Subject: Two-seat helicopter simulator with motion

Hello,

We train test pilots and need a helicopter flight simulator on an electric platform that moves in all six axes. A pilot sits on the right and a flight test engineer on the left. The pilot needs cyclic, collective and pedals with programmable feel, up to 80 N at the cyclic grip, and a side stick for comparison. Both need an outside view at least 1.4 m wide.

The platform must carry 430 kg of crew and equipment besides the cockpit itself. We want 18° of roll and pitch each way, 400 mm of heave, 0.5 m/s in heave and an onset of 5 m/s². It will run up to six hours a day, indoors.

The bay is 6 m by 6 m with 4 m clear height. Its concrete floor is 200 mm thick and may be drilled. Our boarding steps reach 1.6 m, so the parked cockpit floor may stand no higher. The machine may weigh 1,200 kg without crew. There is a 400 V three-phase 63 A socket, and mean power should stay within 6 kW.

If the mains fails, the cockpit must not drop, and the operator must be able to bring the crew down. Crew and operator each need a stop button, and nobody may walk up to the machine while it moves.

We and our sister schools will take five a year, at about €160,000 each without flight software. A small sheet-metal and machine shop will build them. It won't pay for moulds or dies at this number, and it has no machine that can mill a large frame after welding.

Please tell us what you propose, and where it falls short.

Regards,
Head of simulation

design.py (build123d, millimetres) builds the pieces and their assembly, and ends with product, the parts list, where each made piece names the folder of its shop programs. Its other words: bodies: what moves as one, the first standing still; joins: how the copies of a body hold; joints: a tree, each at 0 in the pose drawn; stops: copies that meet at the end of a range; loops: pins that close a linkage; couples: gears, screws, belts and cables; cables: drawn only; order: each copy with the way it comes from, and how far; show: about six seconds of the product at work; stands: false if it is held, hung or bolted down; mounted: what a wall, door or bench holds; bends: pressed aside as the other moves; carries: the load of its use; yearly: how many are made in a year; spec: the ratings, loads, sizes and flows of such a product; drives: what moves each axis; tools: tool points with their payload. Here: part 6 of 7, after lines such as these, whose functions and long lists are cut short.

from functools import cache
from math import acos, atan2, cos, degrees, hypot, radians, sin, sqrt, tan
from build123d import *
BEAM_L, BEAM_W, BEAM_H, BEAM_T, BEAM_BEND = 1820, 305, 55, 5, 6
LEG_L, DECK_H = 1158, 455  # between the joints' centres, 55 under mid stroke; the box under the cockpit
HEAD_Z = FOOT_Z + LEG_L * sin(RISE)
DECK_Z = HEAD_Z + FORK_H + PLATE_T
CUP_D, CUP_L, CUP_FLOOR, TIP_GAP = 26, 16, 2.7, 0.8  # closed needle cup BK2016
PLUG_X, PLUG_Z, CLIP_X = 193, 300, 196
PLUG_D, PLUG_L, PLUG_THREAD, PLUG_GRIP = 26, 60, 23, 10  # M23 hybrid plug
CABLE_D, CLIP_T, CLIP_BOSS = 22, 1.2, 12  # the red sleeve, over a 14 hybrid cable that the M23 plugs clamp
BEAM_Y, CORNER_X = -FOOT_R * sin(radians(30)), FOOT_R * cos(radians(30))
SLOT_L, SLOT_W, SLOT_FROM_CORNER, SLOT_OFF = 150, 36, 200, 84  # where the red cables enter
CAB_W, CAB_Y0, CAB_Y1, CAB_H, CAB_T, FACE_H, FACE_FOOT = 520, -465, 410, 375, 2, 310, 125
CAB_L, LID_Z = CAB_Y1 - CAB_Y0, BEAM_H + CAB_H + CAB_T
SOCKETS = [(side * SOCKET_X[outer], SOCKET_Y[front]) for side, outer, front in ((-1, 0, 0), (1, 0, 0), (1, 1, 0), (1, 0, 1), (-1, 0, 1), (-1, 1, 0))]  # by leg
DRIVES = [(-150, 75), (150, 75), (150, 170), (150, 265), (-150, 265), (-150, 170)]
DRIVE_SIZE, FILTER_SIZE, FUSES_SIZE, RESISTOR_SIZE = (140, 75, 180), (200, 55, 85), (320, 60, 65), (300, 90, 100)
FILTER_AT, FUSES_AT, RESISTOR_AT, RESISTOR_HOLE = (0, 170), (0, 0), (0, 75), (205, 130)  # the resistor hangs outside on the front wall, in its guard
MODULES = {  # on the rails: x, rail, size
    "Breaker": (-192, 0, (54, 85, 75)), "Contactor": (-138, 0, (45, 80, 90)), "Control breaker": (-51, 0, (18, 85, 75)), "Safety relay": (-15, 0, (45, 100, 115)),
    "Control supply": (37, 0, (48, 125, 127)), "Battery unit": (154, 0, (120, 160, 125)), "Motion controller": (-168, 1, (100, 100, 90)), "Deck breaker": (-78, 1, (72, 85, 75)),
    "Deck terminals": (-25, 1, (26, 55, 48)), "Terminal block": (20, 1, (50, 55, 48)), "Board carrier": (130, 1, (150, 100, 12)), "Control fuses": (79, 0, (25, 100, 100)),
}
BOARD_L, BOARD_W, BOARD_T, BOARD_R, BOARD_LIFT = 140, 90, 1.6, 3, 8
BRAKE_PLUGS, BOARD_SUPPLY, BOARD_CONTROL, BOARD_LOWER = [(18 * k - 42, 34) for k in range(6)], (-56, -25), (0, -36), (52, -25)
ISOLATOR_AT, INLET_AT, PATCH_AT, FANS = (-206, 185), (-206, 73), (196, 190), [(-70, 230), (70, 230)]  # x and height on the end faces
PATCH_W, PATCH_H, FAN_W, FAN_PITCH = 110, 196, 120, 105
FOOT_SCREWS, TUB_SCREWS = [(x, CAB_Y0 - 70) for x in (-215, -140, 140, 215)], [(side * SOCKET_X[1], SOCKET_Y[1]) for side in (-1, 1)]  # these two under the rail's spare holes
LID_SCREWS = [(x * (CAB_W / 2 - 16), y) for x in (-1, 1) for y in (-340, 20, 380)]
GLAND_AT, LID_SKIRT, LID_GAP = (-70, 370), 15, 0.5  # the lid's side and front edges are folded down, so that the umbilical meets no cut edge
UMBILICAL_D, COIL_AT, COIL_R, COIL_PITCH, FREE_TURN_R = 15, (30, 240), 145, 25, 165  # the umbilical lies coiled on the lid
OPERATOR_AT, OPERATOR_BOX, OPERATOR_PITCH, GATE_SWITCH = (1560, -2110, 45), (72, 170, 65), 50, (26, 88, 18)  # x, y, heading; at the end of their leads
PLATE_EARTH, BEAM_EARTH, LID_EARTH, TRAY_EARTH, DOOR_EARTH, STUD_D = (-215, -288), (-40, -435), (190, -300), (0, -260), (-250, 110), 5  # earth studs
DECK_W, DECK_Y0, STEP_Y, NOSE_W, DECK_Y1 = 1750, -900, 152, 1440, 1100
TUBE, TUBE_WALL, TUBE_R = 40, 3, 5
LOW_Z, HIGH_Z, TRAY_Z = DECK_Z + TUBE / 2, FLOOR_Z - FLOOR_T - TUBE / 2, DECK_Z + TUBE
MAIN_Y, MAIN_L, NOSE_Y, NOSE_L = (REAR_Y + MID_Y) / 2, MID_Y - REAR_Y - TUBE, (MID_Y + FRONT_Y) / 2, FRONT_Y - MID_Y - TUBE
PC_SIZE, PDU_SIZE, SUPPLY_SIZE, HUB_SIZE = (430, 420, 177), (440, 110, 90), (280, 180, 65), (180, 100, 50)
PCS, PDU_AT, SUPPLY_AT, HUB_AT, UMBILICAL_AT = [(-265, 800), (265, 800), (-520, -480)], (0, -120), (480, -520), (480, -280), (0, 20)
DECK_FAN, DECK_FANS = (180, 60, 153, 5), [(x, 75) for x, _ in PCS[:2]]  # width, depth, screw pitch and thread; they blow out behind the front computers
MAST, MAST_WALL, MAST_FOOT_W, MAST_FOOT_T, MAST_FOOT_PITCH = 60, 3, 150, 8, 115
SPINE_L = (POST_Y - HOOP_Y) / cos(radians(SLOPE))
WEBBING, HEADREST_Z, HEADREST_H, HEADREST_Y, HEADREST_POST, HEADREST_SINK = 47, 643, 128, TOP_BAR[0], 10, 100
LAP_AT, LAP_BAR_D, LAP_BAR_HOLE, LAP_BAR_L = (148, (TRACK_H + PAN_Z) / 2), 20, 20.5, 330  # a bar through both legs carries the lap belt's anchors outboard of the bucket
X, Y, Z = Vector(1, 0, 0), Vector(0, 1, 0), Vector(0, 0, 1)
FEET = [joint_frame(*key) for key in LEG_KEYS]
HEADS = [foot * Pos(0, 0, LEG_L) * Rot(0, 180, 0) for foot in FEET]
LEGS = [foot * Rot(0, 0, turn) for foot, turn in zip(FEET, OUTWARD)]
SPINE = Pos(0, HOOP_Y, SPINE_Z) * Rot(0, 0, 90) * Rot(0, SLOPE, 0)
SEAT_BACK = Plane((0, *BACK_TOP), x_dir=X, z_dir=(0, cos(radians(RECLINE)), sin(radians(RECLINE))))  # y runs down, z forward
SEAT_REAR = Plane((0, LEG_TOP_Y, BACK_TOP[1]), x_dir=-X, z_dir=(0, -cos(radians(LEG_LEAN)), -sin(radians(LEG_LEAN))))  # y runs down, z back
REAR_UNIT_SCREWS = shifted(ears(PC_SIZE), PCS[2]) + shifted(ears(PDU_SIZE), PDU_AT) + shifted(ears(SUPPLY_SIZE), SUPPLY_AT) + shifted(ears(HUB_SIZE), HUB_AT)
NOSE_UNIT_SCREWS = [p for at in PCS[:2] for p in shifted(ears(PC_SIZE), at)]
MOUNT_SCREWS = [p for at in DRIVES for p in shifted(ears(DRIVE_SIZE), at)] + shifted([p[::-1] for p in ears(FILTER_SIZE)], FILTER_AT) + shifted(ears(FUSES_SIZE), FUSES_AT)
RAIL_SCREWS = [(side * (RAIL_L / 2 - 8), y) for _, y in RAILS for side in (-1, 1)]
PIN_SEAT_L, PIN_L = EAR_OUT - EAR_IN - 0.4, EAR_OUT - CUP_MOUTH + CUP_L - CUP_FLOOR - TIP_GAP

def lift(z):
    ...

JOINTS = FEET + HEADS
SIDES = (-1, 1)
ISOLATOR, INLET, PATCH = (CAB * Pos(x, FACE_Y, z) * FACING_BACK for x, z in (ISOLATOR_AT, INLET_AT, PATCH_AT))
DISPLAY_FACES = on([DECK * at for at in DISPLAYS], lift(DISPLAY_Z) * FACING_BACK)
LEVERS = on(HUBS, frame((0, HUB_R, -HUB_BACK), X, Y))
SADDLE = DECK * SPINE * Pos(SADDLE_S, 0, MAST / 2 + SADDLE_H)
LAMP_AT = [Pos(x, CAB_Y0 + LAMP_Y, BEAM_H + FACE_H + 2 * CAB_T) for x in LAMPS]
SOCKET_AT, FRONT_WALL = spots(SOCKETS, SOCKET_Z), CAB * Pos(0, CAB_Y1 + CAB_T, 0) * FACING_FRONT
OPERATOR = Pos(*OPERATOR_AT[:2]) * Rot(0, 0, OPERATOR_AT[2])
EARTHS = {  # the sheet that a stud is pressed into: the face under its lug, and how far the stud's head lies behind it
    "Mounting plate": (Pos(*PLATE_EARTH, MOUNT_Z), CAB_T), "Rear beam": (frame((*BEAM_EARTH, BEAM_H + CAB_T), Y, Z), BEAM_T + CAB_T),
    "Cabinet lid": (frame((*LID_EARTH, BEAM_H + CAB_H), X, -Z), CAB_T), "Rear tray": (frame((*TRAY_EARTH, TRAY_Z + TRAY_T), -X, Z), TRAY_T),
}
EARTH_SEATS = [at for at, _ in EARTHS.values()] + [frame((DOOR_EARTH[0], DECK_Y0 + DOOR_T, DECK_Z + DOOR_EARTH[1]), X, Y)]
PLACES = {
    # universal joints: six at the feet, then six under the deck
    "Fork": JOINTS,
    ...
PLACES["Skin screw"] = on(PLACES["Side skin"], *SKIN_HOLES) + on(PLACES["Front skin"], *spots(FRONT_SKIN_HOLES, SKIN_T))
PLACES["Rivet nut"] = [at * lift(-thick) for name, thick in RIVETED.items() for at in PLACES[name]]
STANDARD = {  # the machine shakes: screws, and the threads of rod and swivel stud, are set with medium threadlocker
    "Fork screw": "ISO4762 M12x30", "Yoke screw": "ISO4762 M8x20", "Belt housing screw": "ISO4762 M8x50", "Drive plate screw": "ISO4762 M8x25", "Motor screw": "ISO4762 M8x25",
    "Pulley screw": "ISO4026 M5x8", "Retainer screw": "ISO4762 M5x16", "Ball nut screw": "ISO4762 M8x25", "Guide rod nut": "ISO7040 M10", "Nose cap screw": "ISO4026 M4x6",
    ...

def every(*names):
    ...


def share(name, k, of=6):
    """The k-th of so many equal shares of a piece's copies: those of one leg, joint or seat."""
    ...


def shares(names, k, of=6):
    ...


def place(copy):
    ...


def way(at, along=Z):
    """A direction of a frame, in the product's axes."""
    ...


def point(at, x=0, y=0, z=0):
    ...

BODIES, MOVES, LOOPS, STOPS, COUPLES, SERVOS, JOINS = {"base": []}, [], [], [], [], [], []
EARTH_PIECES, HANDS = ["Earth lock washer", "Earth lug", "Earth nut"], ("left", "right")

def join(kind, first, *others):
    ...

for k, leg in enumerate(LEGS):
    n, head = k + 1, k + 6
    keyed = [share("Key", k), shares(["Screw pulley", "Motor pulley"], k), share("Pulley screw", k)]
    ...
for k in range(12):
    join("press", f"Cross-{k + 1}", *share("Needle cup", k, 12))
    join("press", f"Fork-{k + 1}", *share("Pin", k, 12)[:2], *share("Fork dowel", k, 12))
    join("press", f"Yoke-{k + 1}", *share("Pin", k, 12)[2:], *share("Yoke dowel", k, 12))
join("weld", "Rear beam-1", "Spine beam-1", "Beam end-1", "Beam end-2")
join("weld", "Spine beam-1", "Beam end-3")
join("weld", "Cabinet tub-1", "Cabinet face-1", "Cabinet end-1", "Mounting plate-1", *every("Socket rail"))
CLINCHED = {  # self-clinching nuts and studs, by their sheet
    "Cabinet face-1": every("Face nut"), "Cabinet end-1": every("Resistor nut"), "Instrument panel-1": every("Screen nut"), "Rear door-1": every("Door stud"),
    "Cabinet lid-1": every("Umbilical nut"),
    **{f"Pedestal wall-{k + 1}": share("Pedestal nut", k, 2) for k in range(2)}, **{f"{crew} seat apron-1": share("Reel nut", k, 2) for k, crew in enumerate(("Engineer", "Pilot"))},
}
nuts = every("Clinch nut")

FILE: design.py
for sheet, screws in (("Cabinet tub-1", LID_SCREWS), ("Mounting plate-1", MOUNT_SCREWS + RAIL_SCREWS), ("Rear tray-1", REAR_UNIT_SCREWS), ("Nose tray-1", NOSE_UNIT_SCREWS)):
    CLINCHED[sheet], nuts = nuts[:len(screws)], nuts[len(screws):]
for sheet, stud in zip(EARTHS, every("Earth stud")):
    CLINCHED.setdefault(f"{sheet}-1", []).append(stud)
for sheet, hardware in CLINCHED.items():
    join("press", sheet, *hardware)


RIVETED_TUBES = {"Cross tube": DECK_W / 2, "Front tube": NOSE_W / 2, "Side tube": MAIN_L / 2, "Nose tube": NOSE_L / 2, "Nose joist": NOSE_L / 2, "Rear tray bearer": MAIN_L / 2,
                 "Nose tray bearer": NOSE_L / 2, "Roof spine": SPINE_L}  # and how far they reach


def off_axis(tube, copy):
    at = (place(tube).inverse() * place(copy)).position
    return hypot(at.Y, at.Z) + max(abs(at.X) - RIVETED_TUBES[tube.rpartition("-")[0]], 0)


NUT_TUBES = {nut: min(every(*RIVETED_TUBES), key=lambda tube: off_axis(tube, nut)) for nut in every("Rivet nut")}
JOINS += [[tube, nut, "crimp"] for nut, tube in NUT_TUBES.items()]  # pulled up until they bulge behind the wall
SLEEVED = ["Rear bearer-1"] * 2 + ["Rear bearer-2"] * 2 + [bearer for n in (1, 2) for bearer in ["Main bearer-1"] * 2 + [f"Nose bearer-{n}"] * 2]
for bearer, sleeve in zip(SLEEVED, every("Crush sleeve")):
    join("weld", bearer, sleeve)
LOW_RING = ["Cross tube-1", "Main bearer-1", "Front tube-1"]
HIGH_RING = ["Cross tube-2", "Cross tube-3", "Front tube-2"]
for (rear, middle, front), main, nose in ((LOW_RING, share("Side tube", 0, 2) + every("Rear bearer", "Rear tray bearer"), share("Nose tube", 0, 2) + every("Nose bearer", "Nose tray bearer")),
                                          (HIGH_RING, share("Side tube", 1, 2) + every("Joist"), share("Nose tube", 1, 2) + every("Nose joist"))):
    posts = every("Deck post")
    join("weld", rear, *main, *posts[0:8:2])
    join("weld", middle, *main, *nose, *posts[1::2])
    join("weld", front, *nose, *posts[8::2])
for n in (1, 2):
    join("weld", f"Hoop post-{n}", f"Hoop foot-{n}", f"Hoop shoulder-{n}")
    join("weld", "Hoop top-1", f"Hoop shoulder-{n}")
    join("clamp", f"Hoop post-{n}", f"Hoop clamp-{n}", f"Hoop clamp strap-{n}")
    join("clamp", ("Front post-1", "Rail post-1")[n - 1], f"Post clamp-{n}", f"Post clamp strap-{n}")
    join("tie", "Hoop top-1", f"Headset hook-{n}")  # a hook-and-loop strap
    crew = ("Engineer", "Pilot")[n - 1]
    join("weld", f"Seat bar-{n}", *every(f"{crew} seat leg"))
    join("glue", f"Seat bucket-{n}", f"Back cushion-{n}", f"Seat cushion-{n}", ("Tan back pad-1", "Grey back pad-1")[n - 1])  # on hook-and-loop tape, and lifted off for the screws under them
    join("weld", f"Lever hub-{n}", ("Collective lever-1", "Cyclic stick-1")[n - 1])
    join("glue", f"Grip-{n}", ("Collective lever-1", "Cyclic stick-1")[n - 1])
    join("glue", f"Screen case-{n}", f"Screen glass-{n}")  # as the monitor is sold
join("weld", "Seat heel-1", *every("Engineer seat leg"))
join("weld", "Front post-1", "Hoop foot-3", "Front shoulder-1")
join("weld", "Front bar-1", "Front shoulder-1", "Roof spine-1")
join("weld", "Centre post-1", "Roof spine-1", "Mast foot-1")
join("weld", "Rail post-1", "Hoop foot-4")
join("clamp", "Hoop top-1", "Spine saddle-1", "Hoop clamp strap-3")
join("press", "Front bar-1", "Tube plug-1")
join("press", "Rail post-1", "Tube plug-2")
join("press", "Cyclic bracket-1", *every("Roll stop"))
for n in (1, 2, 3):
    join("weld", f"Display mast-{n}", f"Mast foot-{n + 1}", f"Display plate-{n}", "Display rail-1")
join("weld", "Console hood-1", "Instrument panel-1", "Console back-1")
join("weld", "Housing band-1", *every("Housing side"))
join("glue", "Main floor-1", *every("Step plate", "Centre plate", "Heel plate", "Stick boot"))
join("glue", "Cross tube-2", *every("Door buffer"))
join("glue", "Cabinet face-1", "Rating plate-1")
join("glue", "Collective lever-1", "Lever sleeve-1")
join("glue", "Loudspeaker-1", "Intercom-1")  # on hook-and-loop tape
for name, (_, rail, _) in MODULES.items():
    JOINS += [[copy, f"DIN rail-{rail + 1}", "snap"] for copy in every(name)]


# ---------------------------------------------------------------- order of assembly
def put(what, source=Z, travel=100, **more):
    return [{"put": [what] if isinstance(what, str) else what, "from": source, "travel": travel, **more}]


def start(*what):
    return [{"put": list(what)}]


def insert(what, travel=None):
    """Screws, pins and the like, each along its own axis; those that point the same way in one step."""
    steps = {}
    for copy in what:
        steps.setdefault(tuple(round(v, 4) for v in way(place(copy))), []).append(copy)
    length = travel or float(STANDARD[what[0].rpartition("-")[0]].partition("x")[2] or 25) + 2
    return [step for same in steps.values() for step in put(same, way(place(same[0])), length)]


def each(what, source=Z, travel=100):
    return [step for copy in what for step in put(copy, source, travel)]


def group(name, *steps):
    return [{"group": name, "steps": [step for some in steps for step in some]}]


def laid(copy, how):
    return [{"put": [copy], "in_place": how}]


def clinch(sheet):
    """Nuts and studs are pressed in from the sheet's back, while it is still alone."""
    studs = [copy for copy in CLINCHED[sheet] if "stud" in copy]
    return group(f"clinched {sheet}", start(sheet), insert([copy for copy in CLINCHED[sheet] if copy not in studs], 5), put(studs, -way(place(studs[0])), 18) if studs else [])


def earth(k, travel=20):
    return [step for copy in shares(EARTH_PIECES, k, len(EARTH_SEATS)) for step in insert([copy], travel)]


def pinned(k, ears):
    """Two of a joint's pins and their keepers."""
    return insert(share("Pin", k, 12)[ears], PIN_L + 2) + insert(share("Pin keeper", k, 12)[ears])


FORK_EARS, YOKE_EARS = slice(0, 2), slice(2, 4)
UNDER_RAIL = ["Mast screw-9", "Mast screw-11"]  # the middle mast's rear screws


def joint_steps(k):
    """A cross with its needle cups and thrust washers, pinned into its fork; and the yoke with its dowels."""
    return (group(f"cross {k + 1}", start(f"Cross-{k + 1}"), insert(share("Needle cup", k, 12), CUP_L + 2), insert(share("Thrust washer", k, 12), 5))
            + group(f"fork {k + 1}", start(f"Fork-{k + 1}"), insert(share("Fork dowel", k, 12)), put(f"@cross {k + 1}", way(JOINTS[k]), 60), pinned(k, FORK_EARS))
            + group(f"yoke {k + 1}", start(f"Yoke-{k + 1}"), insert(share("Yoke dowel", k, 12))))


def leg_steps(k):
    n, up, out = k + 1, way(LEGS[k]), way(LEGS[k], X)

    def one(name, source=up, travel=60):
        return put(share(name, k), source, travel)

    def screws(name, j=k, of=6):
        return insert(share(name, j, of))

    bearings = [step for rings in zip(share("Thrust outer ring", k), share("Thrust inner ring", k)) for step in put(list(rings), up, 35)]
    return (
        group(f"piston {n}", start(f"Piston-{n}"), one("Guide bush", -up, 25), laid(f"Guide band-{n}", "opened"))
        + group(f"screw {n}", start(f"Ball screw-{n}", f"Ball nut-{n}"), put(f"@piston {n}", up, 360), screws("Ball nut screw"))
        + group(f"gland {n}", start(f"Gland-{n}"), one("Rod bush"), one("Upper buffer", -up, 10))
        + group(f"belt housing {n}", start(f"Belt housing-{n}"), screws("Housing dowel"), one("Belt window", -up, 10), screws("Belt window screw"))
        + group(f"cap {n}", start(f"Nose cap-{n}"), one("Wiper", up, 10))
        + group(f"swivel {n}", start(f"Swivel stud-{n}"), one("Swivel lid"), put([f"Swivel outer ring-{n}", f"Swivel inner ring-{n}"], up, 35), put(share("Locknut", k + 6, 12), up, 12),
                one("Swivel housing", up, 35), screws("Swivel lid screw"))
        + group(
            f"leg {n}", start(f"Bearing housing-{n}"), bearings, one("Retainer", up, 10), screws("Retainer screw"), one("Lower buffer", up, 10),
            put(f"@screw {n}", up, 700), one("Bearing spacer", -up), put(share("Locknut", k, 12), -up, 60), one("Rod", up, 275), one("Guide rod", up, 280), one("Barrel", up, 890), put(f"@gland {n}", up, 295),
            screws("Guide rod nut"), put(f"@cap {n}", up, 250), screws("Nose cap screw"), one("Grease nipple", out, 10), insert(share("Breather", k), 10),
            one("Drive plate", -up), screws("Drive plate screw"), one("Eccentric", up, 10), screws("Eccentric screw"),
            put([f"Motor-{n}", f"Motor shaft-{n}"], up), one("Motor nut", -up, 12), screws("Motor screw"), one("Key", out, 8), put(shares(["Screw pulley", "Motor pulley"], k), -up, 35),
            insert(share("Pulley screw", k)[:1], 25), insert(share("Pulley screw", k)[1:], 25),
            *[laid(belt, "wound") for belt in share("Belt", k)],  # endless: hooked over the flanged pulley, slid onto the plain one, and tensioned by the eccentric
            put(f"@belt housing {n}", -up, 35), screws("Belt housing screw"), put(f"@yoke {n}", -up, 15), screws("Yoke screw", k, 12), put(f"@swivel {n}", up, 30), put(f"@yoke {n + 6}", up, 15),
            screws("Yoke screw", k + 6, 12), one("Motor cover", out, 205), screws("Motor cover screw"), [{"put": [f"Motor plug-{n}"], "path": [-up * 12, out * 40]}],
            one("Cable clip", out, 10), screws("Cable clip screw"),
            one("Cable cover", out, 50), screws("Cable cover screw"))
    )


def corner_steps(name, plate, forks, source):
    return group(name, start(plate), *[put(f"@fork {k + 1}", source, 20) + insert(share("Fork screw", k, 12)) for k in forks])


def seat_steps(k):
    n, crew, back, rear = k + 1, ("Engineer", "Pilot")[k], SEAT_BACK.z_dir, SEAT_REAR.z_dir
    left, right = every(f"{crew} seat leg")
    harness = [{"put": [("Twin reel-1", "Harness reel-1")[k], f"{crew} harness-1", f"Harness tongue-{n}"], "path": [-SEAT_REAR.y_dir * 520, -Y * 500]}]
    return (group(f"seat frame {n}", start(f"Seat bar-{n}"), put(left, -X), put(right, X), put("Seat heel-1", -Z, 150) if crew == "Engineer" else [])
            + group(f"seat {n}", start(f"@seat frame {n}"), put(f"Lap bar-{n}", X, LAP_BAR_L), insert(share("Lap bar screw", k, 2)),
                    put(share("Seat track", k, 2), -Z, 10), insert(share("Seat leg screw", k, 2)))
            + put(f"@seat {n}", Z, 30) + each(every(("Riser screw", "Track screw")[k]), Z, 100) + put(f"Seat bucket-{n}", Z, 60) + insert(share("Bucket screw", k, 2))
            + put(("Tan back pad-1", "Grey back pad-1")[k], -back, 80) + put(f"@clinched {crew} seat apron-1", rear, 10) + insert(share("Apron screw", k, 2))
            + put(f"Seat cushion-{n}", Z, 20) + put(f"Back cushion-{n}", back, 20) + harness
            + insert(share("Reel screw", k, 2)) + insert(share("Seat handle", k, 2), 15) + put(f"Headrest-{n}", Z, HEADREST_SINK + 5) + insert(share("Headrest screw", k, 2))
            + put(f"Lap belt-{n}", Y, 330) + insert(share("Lap belt screw", k, 2)))


def loader(n, source, travel):
    return put([f"Loader-{n}", f"Loader output-{n}"], source, travel)


UNIT_SCREWS = every("Unit screw")
ORDER = [
    *[step for sheet in CLINCHED for step in clinch(sheet)],
    *group("base frame", start("@clinched Rear beam-1"), put("Spine beam-1", Y, 20), put("Beam end-1", -X, 10), put("Beam end-2", X, 10), put("Beam end-3", Y, 10)),
    *start(*every("Rear anchor block", "Front anchor block")), *put("@base frame", Z, 60), *put(every("Slot edging"), Z, 10),
    *[step for k in range(12) for step in joint_steps(k)],
    *corner_steps("left corner", "Rear corner plate-1", (0, 5), Z), *corner_steps("right corner", "Rear corner plate-2", (1, 2), Z), *corner_steps("front corner", "Front corner plate-1", (3, 4), Z),
    *each(["@left corner", "@right corner", "@front corner"], Z, 20), *insert(every("Corner screw")), *insert(every("Anchor stud")), *insert(every("Anchor nut")),
    *group("cabinet shell", start("@clinched Cabinet tub-1"), put("@clinched Mounting plate-1", -Y, 800), put("Socket rail-1", -Y, 150), put("Socket rail-2", Y, 100),
           put("@clinched Cabinet face-1", -Y, 10), put("@clinched Cabinet end-1", Y, 10)),
    *group("cabinet", start("@cabinet shell"), put(every("Port edging"), -Z, 10), put(every("Motor socket"), -Z, 250), insert(every("Gland nut")[2:], 180),
           put(every("DIN rail"), Z, 350), insert(every("Rail screw")),
           earth(0, 350), put(every(*MODULES), Z, 340), put("Brake board-1", Z, 320), insert(every("Board screw")),
           *[[{"put": [copy], "path": [Z * 190 + X * (40 if x < 0 else -40), Z * 160]}] for copy, (x, _) in zip(every("Servo drive"), DRIVES)],
           put(every("Mains filter", "Drive fuses"), Z, 350), insert(UNIT_SCREWS[:len(MOUNT_SCREWS)]), put(every("Fan"), Z, 220), insert(every("Fan screw")),
           put(every("Braking resistor", "Resistor grommet"), Y, 10), insert(every("Resistor screw")),
           put(["Isolator-1", "Isolator knob-1"], -Y, 65), put(every("Mains inlet", "Rating plate", "Patch panel"), -Y, 30), insert(every("Face screw"))),
    *put("@cabinet", Z, 50), *insert(every("Cabinet screw")[:len(FOOT_SCREWS)]), *put(every("Cabinet screw")[len(FOOT_SCREWS):], Z, 380), *earth(1, 400),
    {"put": share("Motor plug", 1, 2), "path": [-Z * 12, -Y * 40, Z * 270]}, *put("Lamp shelf-1", -Y, 100), *insert(every("Lamp shelf screw")),
    *put(every("White lamp", "Green lamp", "Cabinet stop button"), Z, 45), {"put": every("Lamp nut")[:3], "path": [-Z * 45, Y * 120, Z * 130]},
    *group("lid", start("@clinched Cabinet lid-1"), put("Cable gland-1", Z, 15), insert(["Gland nut-1"], 12), earth(2)), *put("@lid", Z, 20), *insert(every("Lid screw")),
    *put(every("Umbilical clip"), Z, 10), *insert(every("Umbilical screw")),
    # a fixture props the legs until the upper frame is pinned; it is left out
    *[step for k in range(6) for step in leg_steps(k) + put(f"@leg {k + 1}", way(LEGS[k]), 120) + pinned(k, YOKE_EARS)],
    *corner_steps("rear head", "Rear head plate-1", (6, 7), -Z), *corner_steps("right head", "Side head plate-1", (8, 9), -Z), *corner_steps("left head", "Side head plate-2", (10, 11), -Z),
    *group("upper frame", start(*every("Frame channel")), each(["@rear head", "@right head", "@left head"], Z, 140), insert(every("Channel screw"))),
    *put("@upper frame", Z, 150), *[step for k in range(6, 12) for step in pinned(k, YOKE_EARS)],
    *group("skeleton", start("Main bearer-1"), put(share("Side tube", 0, 2) + every("Rear bearer", "Rear tray bearer"), -Y, 10),
           put(share("Nose tube", 0, 2) + every("Nose bearer", "Nose tray bearer"), Y, 10),
           put("Cross tube-1", -Y, 10), put("Front tube-1", Y, 10), put(every("Crush sleeve"), Z, TUBE + 5), put(every("Deck post"), Z, 10), put(HIGH_RING, Z, 10),
           put(share("Side tube", 1, 2) + share("Nose tube", 1, 2) + every("Joist", "Nose joist"), Z, 45)),
    *group("riveted skeleton", start("@skeleton"), insert([nut for nut, tube in NUT_TUBES.items() if tube != "Roof spine-1"], 13)),
    *put("@riveted skeleton", Z, 30), *[{"put": [f"@clinched {tray} tray-1"], "path": [Z * 10, X * DECK_W]} for tray in ("Rear", "Nose")],
    *each(every("Deck bolt"), Z, 60), *insert(every("Tray screw")), *earth(3),
    *put("Cable gland-2", -Z, 150), *insert(["Gland nut-2"], 12),
    *[{"put": [copy], "path": [Z * 20, source]} for copy, source in zip(every("Computer", "Power distributor", "Loader supply", "Loader hub"), (-X * 900, X * 900, -X * 700, X * 1200, X * 700, X * 700))],
    *each(UNIT_SCREWS[len(MOUNT_SCREWS):-2], Z, 20),
    *group("collective", start("Lever hub-1"), put("Collective lever-1", way(LEVERS[0]), 10)),
    *group("cyclic", start("Lever hub-2"), put("Cyclic stick-1", Z, 10)),
    *group("cyclic bracket", start("Cyclic bracket-1"), insert(every("Roll stop"))),
    *group("main floor", start("Main floor-1"), put("@cyclic bracket", -Z, 10), insert(share("Bracket screw", 1, 2)), loader(2, -Y, 20), insert(share("Loader screw", 1, 3)),
           put("Gimbal-1", Y, 20), insert(share("Output screw", 1, 4)), loader(3, X, 20), insert(share("Loader screw", 2, 3)),
           [{"put": ["@cyclic"], "path": [-X * 10, Z * 150]}], insert(share("Output screw", 2, 4))),
    *group("nose floor", start("Nose floor-1"), loader(4, -Z, 20), insert(every("Pedal loader screw")), put("Pedal bar-1", Z, 10), insert(share("Output screw", 3, 4)),
           put("Pedal stop-1", Z, 20), insert(every("Pedal stop screw"))),
    *group("door", start("Door leaf-1", "Deck leaf-1"), put("@clinched Rear door-1", -Y, 10), insert(every("Hinge rivet")),
           *[put([f"Latch body-{n}", f"Latch wing-{n}"], -Y, 60) for n in (1, 2)], insert(every("Latch nut"), 55), earth(4)),
    *put(every("Door buffer"), -Y, 10), *put("@door", -Y, 60), *insert(every("Hinge screw")), *put(every("Latch cam"), Y, 25), *put(every("Cam washer"), Y, 5), *insert(every("Cam screw")),
    *[{"put": [f"Stay bracket-{n}", f"Stay tube-{n}", f"Stay rod-{n}", f"Stay bracket-{n + 2}"], "path": [Y * 150, Z * 500]} for n in (1, 2)], *insert(every("Stay screw")), *insert(every("Stay nut"), 12),
    *each(["@main floor", "@nose floor"], Z, 200), *insert(every("Floor screw")),
    *group("front skin", start("Front skin-1"), put(every("Deck fan"), -Y, 10), insert(every("Deck fan screw"))),
    *put("Side skin-1", -X, 20), *put("Side skin-2", X, 20), *put("@front skin", Y, 70), *insert(every("Skin screw")),
    *put(every("Step plate", "Centre plate", "Heel plate", "Tie down track"), Z, 10), *insert(every("Tie down screw")), *put(every("Grommet"), Z, 15),
    *group("side stick", start("Pedestal front-1"), put(["Side stick base-1", "Side stick grip-1"], Y, 10), insert(every("Side stick screw"))),
    *group("pedestal", start("@side stick"), each([f"@clinched {wall}" for wall in every("Pedestal wall")], -Y, 10), put("Pedestal back-1", -Y, 10), insert(every("Pedestal screw"))),
    *put("Kick panel-1", Z, 10), *insert(share("Foot screw", 2, 3)),
    *put("Loudspeaker-1", Z, 20), *insert(UNIT_SCREWS[-2:]),
    *group("front hoop", start("Mast foot-1"), put("Centre post-1", Z, 10), put("Roof spine-1", -Y, 50), put("Front bar-1", -X, 100), put("Front shoulder-1", -X, 30),
           put("Front post-1", -Z, 30), put("Hoop foot-3", -Z, 10)),
    *group("rail post", start("Hoop foot-4"), put("Rail post-1", Z, 10)),
    *group("hoop", start("Hoop top-1"), put("Hoop shoulder-1", -X, 30), put("Hoop shoulder-2", X, 30), put(every("Hoop post"), -Z, 30), put(share("Hoop foot", 0, 2), -Z, 10)),
    *group("console shell", start("Console hood-1"), put("Console back-1", Y, 10), put("@clinched Instrument panel-1", -Y, 80)),
    *group("console", start("@console shell"), *[put([f"Screen case-{n}", f"Screen glass-{n}"], -Y, 130) for n in (1, 2)], insert(every("Screen screw")),
           put(every("Panel button", "Crew stop button"), -Y, 120), [{"put": [nut], "path": [Y * 45, X * -place(nut).position.X / 4, -Z * 120]} for nut in [*every("Button nut"), "Lamp nut-4"]]),
    *each(["@front hoop", "@rail post"], Z, 30), *insert(share("Mast screw", 0, 4)), *insert(every("Tube plug"), 20), *put("@console", -Y, 400), *insert(every("Console screw"), MAST + 12),
    *insert([nut for nut, tube in NUT_TUBES.items() if tube == "Roof spine-1"], 13), *put("Roof panel-1", way(SADDLE), 10), *insert(every("Roof screw")), *insert(every("Camera"), 14),
    *[step for n in (1, 2) for step in put(f"Post clamp-{n}", -Y, 25) + put(f"Post clamp strap-{n}", Y, 25) + put(f"Side rail-{n}", -Y, 40) + put(f"Hoop clamp-{n}", -Y, 40)],
    *put("@hoop", -way(SPINE, X), 120), *insert(every("Hoop screw")), {"put": ["Spine saddle-1"], "path": [X * 60, -way(SADDLE) * 40]}, *insert(every("Saddle screw")),
    *insert(every("Hoop clamp strap"), 25), *insert(every("Clamp screw")),
    *laid("Headset hook-1", "tied"), *laid("Headset hook-2", "tied"),
    *[step for n in (1, 2, 3) for step in group(f"mast {n}", start(f"Mast foot-{n + 1}"), put(f"Display mast-{n}", Z, 10), put(f"Display plate-{n}", way(DISPLAY_FACES[n - 1]), 10))],
    *group("display stand", start("Display rail-1"), each([f"@mast {n}" for n in (1, 2, 3)], -Z, 10)), *put("@display stand", Z, 20),
    *each([screw for screw in every("Mast screw")[4:] if screw not in UNDER_RAIL], Z, 100), *[{"put": [screw], "path": [Z * 40, -Y * 100, Z * 1200]} for screw in UNDER_RAIL],
    *[step for n in (2, 1, 3)
      for step in [{"put": [f"Display case-{n}", f"Display glass-{n}"], "path": [way(DISPLAY_FACES[n - 1]) * 80, Z * 1100]}, *insert(share("Display screw", n - 1, 3))]],
    *put("Intercom-1", -Y, 50),
    *put("Collective bracket-1", Z, 10), *insert(share("Bracket screw", 0, 2)), *loader(1, -X, 20), *insert(share("Loader screw", 0, 3)), *put("@collective", X, 50), *insert(share("Output screw", 0, 4)),
    *group("housing", start("Housing band-1"), put("Housing side-1", -X, 10), put("Housing side-2", X, 10)),
    {"put": ["@housing"], "path": [way(LEVERS[0]) * 270, Z * 150]}, *each(share("Foot screw", 1, 3), Z, 12), *put("Housing grommet-1", -Y, 10),
    {"put": ["Stick boot-1"], "along": "Cyclic stick-1"},  # slid down the stick before its grip goes on
    *put("Lever sleeve-1", way(LEVERS[0]), 180), *put("Grip-1", way(place("Grip-1")), 100), *put("Grip-2", way(place("Grip-2")), 100),
    *put(every("Seat riser"), Z, 10), *seat_steps(0), *seat_steps(1),
    *put("@pedestal", Z, 20), *insert(share("Foot screw", 0, 3)), *put("Armrest-1", Z, 10),
    *[{"put": share("Armrest screw", k, 2), "path": [-Z * 60, out]} for k, out in enumerate((X * 300, -Y * 600))],
    *put(every("Operator box", "Operator stop button"), Z, 10), *put("Gate switch-1", Z, 10),
]


# ---------------------------------------------------------------- the show
def strokes(surge=0, sway=0, heave=0, roll=0, pitch=0, yaw=0):
    """The six strokes that give the deck this pose, about the centre of its joints."""
    pose = Pos(sway, surge, HEAD_Z + heave) * Rot(pitch, roll, yaw) * lift(-HEAD_Z)
    return {f"leg {k + 1}": round(((pose * head).position - foot.position).length - LEG_L) for k, (foot, head) in enumerate(zip(FEET, HEADS))}


def flown(seconds, collective=0, cyclic_roll=0, cyclic_pitch=0, pedals=0, **pose):
    return {"move": {**strokes(**pose), "collective": collective, "cyclic roll": cyclic_roll, "cyclic pitch": cyclic_pitch, "pedals": pedals}, "seconds": seconds}


HOVER = 66  # heave at mid stroke
SHOW = [
    flown(0.8, collective=10, heave=280),
    flown(1, collective=8, cyclic_pitch=12, pitch=-17, surge=70, heave=HOVER),
    flown(0.9, cyclic_roll=10, roll=17, sway=50, heave=HOVER),
    flown(1.2, cyclic_roll=-10, roll=-17, sway=-50, heave=HOVER),
    flown(1, pedals=18, yaw=22, heave=HOVER),
    flown(1, collective=-8, cyclic_pitch=-12, pitch=16, surge=-60, heave=HOVER),
    flown(1, collective=-15, heave=-160),
    flown(0.7),
]


# ---------------------------------------------------------------- electrics but for the leads that lie in the open
# 400 V three-phase, 40 A on 6 mm2 (27 A for six legs at rated force and speed, 8 A for the rest): inlet, isolator, breaker, filter, two contactors
#   in series, terminal block, and a 16 A fuse branch on 2.5 mm2 for each drive. The drives (9 A, 22 A peak each) share a fused DC link with the
#   braking resistor. Each feeds its motor through a socket and a red hybrid cable, on 8 of the 9 contacts: three phases, earth, two for the brake
#   and two for the encoder, which also reports the winding's temperature.
# The neutral passes isolator, breaker and filter with the phases, and goes on through the control and deck breakers to the 230 V loads.
# 24 V 20 A, from the control supply, which has a 10 A breaker ahead of the contactors, through the battery unit (1 A to charge) to three fuses:
#   8 A for the drives' logic and encoders (6 A); 6 A, through the safety relay, for the brake board (six brakes of 0.8 A, each switched by its
#   drive's brake output and clamped at 24 V so that it closes in about 30 ms); 4 A for controller, safety relay, contactors, two fans and lamps
#   (1.9 A). That is 13.7 A in all.
# Stop circuit, two channels in series into the safety relay: the operator's, the crew's and the cabinet's stop buttons, the gate switch, both
#   buckle switches and the resistor's thermal switch. No leg's position is in it.
# A stop is of category 1: the relay's instant contacts tell the controller, which ramps the legs to rest in 0.2 s, and the drives close the brakes;
#   0.5 s after the stop its delayed contacts drop the contactors, the drives' safe torque off, the brakes' 24 V and the loader supply's remote input.
#   Nothing starts again until the operator presses reset, and the relay has seen both contactors open.
# Ends of the stroke: each drive, whatever the controller asks, watches its leg's speed toward a buffer by the absolute encoder. The limit falls
#   at 1.5 m/s2, from 500 mm/s 83 ahead of the buffer to 30 mm/s at it; the stop's ramp needs only 50. Over the limit the drive cuts its torque
#   within 8 ms and closes its brake, and the controller stops the other legs. A runaway at peak torque then brings 100 J to the lower buffer or
#   20 J to the upper one. Standing on a buffer, or moving away from it, trips nothing.
# Lowering without mains or drives: while the operator holds the key, the battery opens the six brakes through the board's lowering input. The
#   dead drives' relays short the motors' windings, so the deck sinks onto its buffers at about 10 mm/s. After reset the drives lift it off again.
# 3 x 230 V 16 A, behind a 30 mA residual-current breaker ahead of the contactors, with Ethernet and the stop circuit: umbilical from the deck
#   terminals to the deck's distributor, which feeds computers, displays, loudspeaker, the screens (12 V), the deck's two fans (600 m3/h together,
#   which 2 kW warm by 10 K) and, on a phase of its own, the loader supply.
# 48 V 62 A, 80 A peak, on 10 mm2 to the loader hub; from there an electronic fuse (10 A, 20 A for 2 s) and 1.5 mm2 to each of the four control
#   loaders (7 A, 17.5 A peak) and the side stick (3 A), with its bus in the same cable. The hub's junction joins the buses to the distributor's
#   switch and its shunt takes what the pilot feeds back. The buttons of each grip go to the inputs of its loader.
# Earth: from the inlet to a stud in the mounting plate, and by wires of their own to the base, the lid and, through the umbilical, the deck and its door.
# A cable of several cores is drawn as one lead
POWER, SIGNAL, DATA, EARTH, RED, YELLOW, MAINS = (f"{c} rubber" for c in ("#141416", "#2746a8", "#d9782a", "#a8c020", "#d81f2e", "#e3c21c", "#a9abab"))


LUG_MOUTH = (0, -21, 3.5)


def lead(d, finish, corners, bodies="base", radius=0):
    """A cable along straight runs, its corners rounded; bodies and radius hold for all corners, or list one for each."""
    points = [Vector(p) for p in corners]
    bodies = [bodies] * len(points) if isinstance(bodies, str) else bodies
    radii = radius if isinstance(radius, list) else [radius or 3.5 * d] * len(points)
    runs = [b - a for a, b in zip(points, points[1:])]
    through = [[bodies[0], points[0], runs[0].normalized()]]
    for k, (before, after) in enumerate(zip(runs, runs[1:]), 1):
        back = min(radii[k] * tan(radians(before.get_angle(after)) / 2), before.length * (0.9 if k == 1 else 0.48), after.length * (0.9 if k == len(runs) - 1 else 0.48))
        through += [[bodies[k], points[k] + run.normalized() * step, run.normalized()] for run, step in ((before, -back), (after, back))]
    return {"d": d, "finish": finish, "through": [*through, [bodies[-1], points[-1], runs[-1].normalized()]]}


def over(d, finish, start, end, z, body="base"):
    """From one unit's top to another's, across at the height z."""
    return lead(d, finish, [start, (start.X, start.Y, z), (end.X, end.Y, z), end], body)


def terminal(copy, x=0, y=0):
    """A point on the top of a unit."""
    name = copy.rpartition("-")[0]
    sizes = {"Servo drive": DRIVE_SIZE, "Mains filter": FILTER_SIZE, "Drive fuses": FUSES_SIZE, "Computer": PC_SIZE, "Power distributor": PDU_SIZE, "Loader supply": SUPPLY_SIZE,
             "Loader hub": HUB_SIZE, "Brake board": (0, 0, BOARD_T + 9), "Motor socket": (0, 0, 16)}
    return point(place(copy), x, y, (sizes.get(name) or MODULES[name][2])[2])


def into(end, along, start, z, gap=45):
    """Corners from a unit's top, across at the height z, to a terminal that is entered along a level direction."""
    before = Vector(end) - along * gap
    return [start, (start.X, start.Y, z), (before.X, before.Y, z), before, end]


def earth_wire(n, start, z, body="base"):
    lug = place(f"Earth lug-{n}")
    return lead(5, EARTH, into(point(lug, *LUG_MOUTH), way(lug, Y), start, z, 35), body)

def leg_cable(k):
    """Down the white cover, round the corner in a slack loop, through the beam and up to its socket."""
    side, inside, (x, y) = (1 if FEET[k].position.X > 0 else -1), BEAM_H - 29, SOCKETS[k]
    rear_y, side_y = BEAM_Y - SLOT_OFF, BEAM_Y + SLOT_OFF
    loops = {"rear": [(900, -680, 70), (700, -665, 88), (640, rear_y, 88), (520, rear_y, inside), (abs(x) + 130, rear_y, inside)],
             "side": [(965, -330, 85), (890, -235, 80), (700, -255, 88), (640, side_y, 88), (520, side_y, inside)],
             "front": [(225, 1090, 60), (235, 830, 80), (SLOT_OFF, 760, 88), (SLOT_OFF, 640, inside), (abs(x), 520, inside)]}
    loop = [(side * along, across, z) for along, across, z in loops[("rear", "rear", "side", "front", "front", "side")[k]]]
    down = [point(LEGS[k], *at) for at in ((PLUG_X, 0, PLUG_Z - PLUG_L), (CLIP_X, 0, PLUG_Z - PLUG_L - 40), (CLIP_X, 0, -90 if k < 2 else -45))]
    corners = down + loop + [(x, y, inside), point(place(f"Motor plug-{k + 7}"), z=PLUG_L)]
    return lead(CABLE_D, RED, corners, [f"barrel {k + 1}"] * 3 + ["base"] * (len(loop) + 2), 90)


def umbilical():
    """Out of the lid, round a coil that three clips hold flat, and up to the middle of the deck in one free turn, which opens and closes like a spring.
    That turn is 1250 long: the deck needs 1080 at most, and the way by the braking resistor would take 1460."""
    def coil(turn, r, z=0, centre=COIL_AT, climb=0):
        at = Pos(*centre, LID_Z + UMBILICAL_D / 2 + CLIP_T + z) * Rot(0, 0, turn) * Pos(r, 0)
        return [at.position, (way(at, Y) + Z * climb).normalized()]

    below = lead(UMBILICAL_D, POWER, [terminal("Deck terminals-1", 5, 20), (-20, -70, 370), (-70, 250, 370), (*GLAND_AT, 370), (*GLAND_AT, LID_Z + 35)], radius=50)
    above = lead(UMBILICAL_D, POWER, [(*UMBILICAL_AT, DECK_Z - 20), (*UMBILICAL_AT, TRAY_Z + 160), (*PDU_AT, TRAY_Z + 160), terminal("Power distributor-1")], "deck", 70)
    flat = [coil(150, COIL_R + 10, 80), *[coil(turn, COIL_R) for turn in (225, 270, 315, 0)], *[coil(turn, COIL_R - COIL_PITCH) for turn in (90, 135, 180, 225, 270)]]
    free = [coil(turn, FREE_TURN_R, z, centre, 0.7) for turn, z, centre in ((0, 110, (40, 230)), (90, 270, (25, 170)), (180, 460, (20, 120)))]
    return below | {"through": below["through"] + [["base", *at] for at in flat + free[:1]] + [["deck", *at] for at in free[1:]] + above["through"]}


def floor_lead(d, finish, row, end, offset):
    """From a socket of the patch panel down the cabinet and across the floor, out of the deck's reach."""
    socket = [point(PATCH, 16, 28 * (row - 2.5), z) for z in (15, 60 + 10 * row)]
    return lead(d, finish, [*socket, (270 + offset, -640, d / 2), (296 + offset, -809, d / 2), point(end, 0, 300, d / 2), point(end, 0, 60), end.position], radius=60)


def resistor_lead(d, finish, source, y):
    """Through the front wall's grommet to the resistor's end."""
    hole, end = Pos(RESISTOR_HOLE[0], RESISTOR_HOLE[1] + y), point(place("Braking resistor-1"), RESISTOR_SIZE[0] / 2, 30 + y, 60)
    inside = point(FRONT_WALL * hole, z=-96)
    return lead(d, finish, [source, (source.X, source.Y, 325), (inside.X, inside.Y, 325), inside, point(FRONT_WALL * hole, z=60), end])


DRIVE_CHAIN = [(2, 3), (3, 4), (4, 5), (5, 6), (6, 1)]
CABLES = [
    *map(leg_cable, range(6)),
    lead(16, MAINS, [point(INLET, z=32), point(INLET, z=190), (-300, -700, 30), (-440, -620, 90), (-370, -400, 210), (-310, -220, 8), (-310, 300, 8)], radius=110),
    lead(13, POWER, [point(INLET, z=-20), point(INLET, z=-110), point(ISOLATOR, z=-110), point(ISOLATOR, z=-60)]),
    lead(13, POWER, [point(ISOLATOR, 0, 20, -40), point(ISOLATOR, 0, 80, -40), (-192, -265, 320), terminal("Breaker-1", 0, -30)]),
    over(13, POWER, terminal("Breaker-1", 0, 30), terminal("Mains filter-1", -85, 12), 345),
    over(13, POWER, terminal("Mains filter-1", -60, -12), terminal("Contactor-1", 0, 30), 325),
    over(13, POWER, terminal("Contactor-1", -10, -30), terminal("Contactor-2", 5, 30), 260),
    over(13, POWER, terminal("Contactor-2", 5, -30), terminal("Terminal block-1", -14, 20), 290),
    over(13, POWER, terminal("Terminal block-1", 12, 20), terminal("Drive fuses-1", 0, 15), 260),
    *[over(10, POWER, terminal("Drive fuses-1", x, 15), terminal(f"Servo drive-{k + 1}", 40 if x > 0 else -40, -25), 335) for k, x in enumerate((-133, 133, 80, 27, -27, -80))],
    over(6, POWER, terminal("Mains filter-1", -40, -12), terminal("Control breaker-1", 0, 30), 280),
    over(6, POWER, terminal("Control breaker-1", 0, -30), terminal("Control supply-1", -15, -50), 275),
    over(10, POWER, terminal("Mains filter-1", -20, 12), terminal("Deck breaker-1", 0, 30), 260),
    over(10, POWER, terminal("Deck breaker-1", -20, -30), terminal("Deck terminals-1", 6, -20), 230),
    *[over(8, POWER, terminal(f"Servo drive-{a}", 55, 10), terminal(f"Servo drive-{b}", 55, -10), 315) for a, b in DRIVE_CHAIN],
    *[over(5, DATA, terminal(f"Servo drive-{a}", 25, 25), terminal(f"Servo drive-{b}", 25, -25), 300) for a, b in DRIVE_CHAIN],
    *[over(4, SIGNAL, terminal(f"Servo drive-{a}", -55, 25), terminal(f"Servo drive-{b}", -55, -15), 308) for a, b in DRIVE_CHAIN],
    resistor_lead(8, POWER, terminal("Servo drive-5", -40, 25), -3),
    resistor_lead(4, SIGNAL, terminal("Safety relay-1", -12, 30), 4),
    # the operator's box and the gate switch, through the patch panel
    floor_lead(9, SIGNAL, 0, OPERATOR * Pos(0, OPERATOR_BOX[1] / 2 + 20, 20), 0),
    floor_lead(5, SIGNAL, 1, place("Gate switch-1") * Pos(0, GATE_SWITCH[1] / 2, GATE_SWITCH[2] / 2), -10),
    *[lead(d, SIGNAL, into(point(PATCH, x, y, -25), -Y, terminal(*source), 305, 35)) for d, x, y, source in (
        (6, 10, -70, ("Safety relay-1", 14, -42)), (5, 10, -42, ("Safety relay-1", 14, -30)), (5, 22, -70, ("Control fuses-1", 0, -40)), (5, 28, -62, ("Brake board-1", *BOARD_LOWER)))],
    over(4, SIGNAL, terminal("Safety relay-1", -14, 42), terminal("Motion controller-1", 40, -40), 270),
    over(8, POWER, terminal("Control supply-1", 15, 50), terminal("Battery unit-1", -45, 60), 280),
    over(8, POWER, terminal("Battery unit-1", 0, -60), terminal("Control fuses-1", 6, -28), 275),
    over(6, POWER, terminal("Control fuses-1", 8, 42), terminal("Servo drive-2", -30, -25), 318),
    *[over(6, POWER, terminal(f"Servo drive-{a}", -30, 25), terminal(f"Servo drive-{b}", -30, -15), 322) for a, b in DRIVE_CHAIN],
    *[over(10, POWER, terminal(f"Servo drive-{k + 1}", -20 * (k % 3), 0), terminal(f"Motor socket-{k + 1}", 0, 0), 345 + 12 * (k % 3)) for k in range(6)],
    *[over(4, SIGNAL, terminal("Brake board-1", *BRAKE_PLUGS[k]), terminal(f"Motor socket-{k + 1}", 8, 0), 322 + 5 * (k % 3)) for k in range(6)],
    lead(5, EARTH, [point(INLET, 0, -8, -20), point(INLET, 0, -8, -60), point(place("Earth lug-1"), 0, -60, 3.5), point(place("Earth lug-1"), *LUG_MOUTH)]),
    earth_wire(2, terminal("Terminal block-1", -14, -20), 310),
    earth_wire(3, terminal("Terminal block-1", 14, -20), 300),
    earth_wire(4, terminal("Power distributor-1", -12, -45), TRAY_Z + 140, "deck"),
    lead(5, EARTH, [terminal("Power distributor-1", -200, -45), (-200, -165, TRAY_Z + 140), (DOOR_EARTH[0], -260, TRAY_Z + 10), (DOOR_EARTH[0], -760, TRAY_Z + 10), (DOOR_EARTH[0], -780, TRAY_Z + 220),
                    point(place("Earth lug-5"), 0, -150, 3.5), point(place("Earth lug-5"), *LUG_MOUTH)], ["deck"] * 4 + ["door"] * 3, 40),
    over(4, SIGNAL, terminal("Deck terminals-1", -6, -20), terminal("Safety relay-1", -5, -30), 262),
    over(5, DATA, terminal("Deck terminals-1", -7, 20), terminal("Motion controller-1", 20, 35), 240),
    over(5, SIGNAL, terminal("Control fuses-1", -8, 42), terminal("Motion controller-1", 30, -35), 280),
    over(5, SIGNAL, terminal("Control fuses-1", -8, 30), terminal("Safety relay-1", 0, 35), 262),
    over(5, SIGNAL, terminal("Safety relay-1", 5, 45), terminal("Brake board-1", *BOARD_SUPPLY), 265),
    over(4, SIGNAL, terminal("Safety relay-1", -5, -42), terminal("Contactor-2", 16, -22), 250),
    over(4, SIGNAL, terminal("Contactor-2", -16, -22), terminal("Contactor-1", 4, -22), 215),
    over(4, SIGNAL, terminal("Safety relay-1", -6, 45), terminal("Servo drive-2", -55, -25), 300),
    over(5, SIGNAL, terminal("Servo drive-2", -55, 0), terminal("Brake board-1", *BOARD_CONTROL), 312),
    over(5, DATA, terminal("Motion controller-1", 40, 35), terminal("Servo drive-2", 25, -25), 295),
    lead(5, DATA, into(point(PATCH, 0, -40, -25), -Y, terminal("Motion controller-1", 20, -35), 300)),
    *[lead(4, SIGNAL, into((x + FAN_W / 2 - 10, CAB_Y1 - 25, BEAM_H + z + 40), Y, terminal("Control fuses-1", 8 * k, 30), 400, 30)) for k, (x, z) in enumerate(FANS)],
    *[lead(4, SIGNAL, [point(at, z=-40), point(at, z=-75), (source.X, source.Y, at.position.Z - 75), source])
      for at, source in zip(LAMP_AT, (terminal("Motion controller-1", -10, -35), terminal("Motion controller-1", 0, -35), terminal("Safety relay-1", 5, -42)))],
    umbilical(),
    *[lead(6, POWER, into(point(fan, z=-DECK_FAN[1]) + (-side * 60, 0, 80), Y, terminal("Power distributor-1", side * 90, 0), TRAY_Z + 250), "deck") for side, fan in zip(SIDES[::-1], PLACES["Deck fan"])],
    *[over(8, POWER, terminal("Power distributor-1", x, 20), terminal(copy, 0, -45), TRAY_Z + 230, "deck")
      for copy, x in (("Computer-1", -60), ("Computer-2", 60), ("Computer-3", -180), ("Loader supply-1", 180))],
    over(4, SIGNAL, terminal("Power distributor-1", 200, -30), terminal("Loader supply-1", 30, -45), TRAY_Z + 190, "deck"),
    *[over(6, DATA, terminal("Power distributor-1", x, -20), terminal(copy, 40, -100), TRAY_Z + 210, "deck") for copy, x in (("Computer-1", -30), ("Computer-2", 30), ("Computer-3", -150))],
]
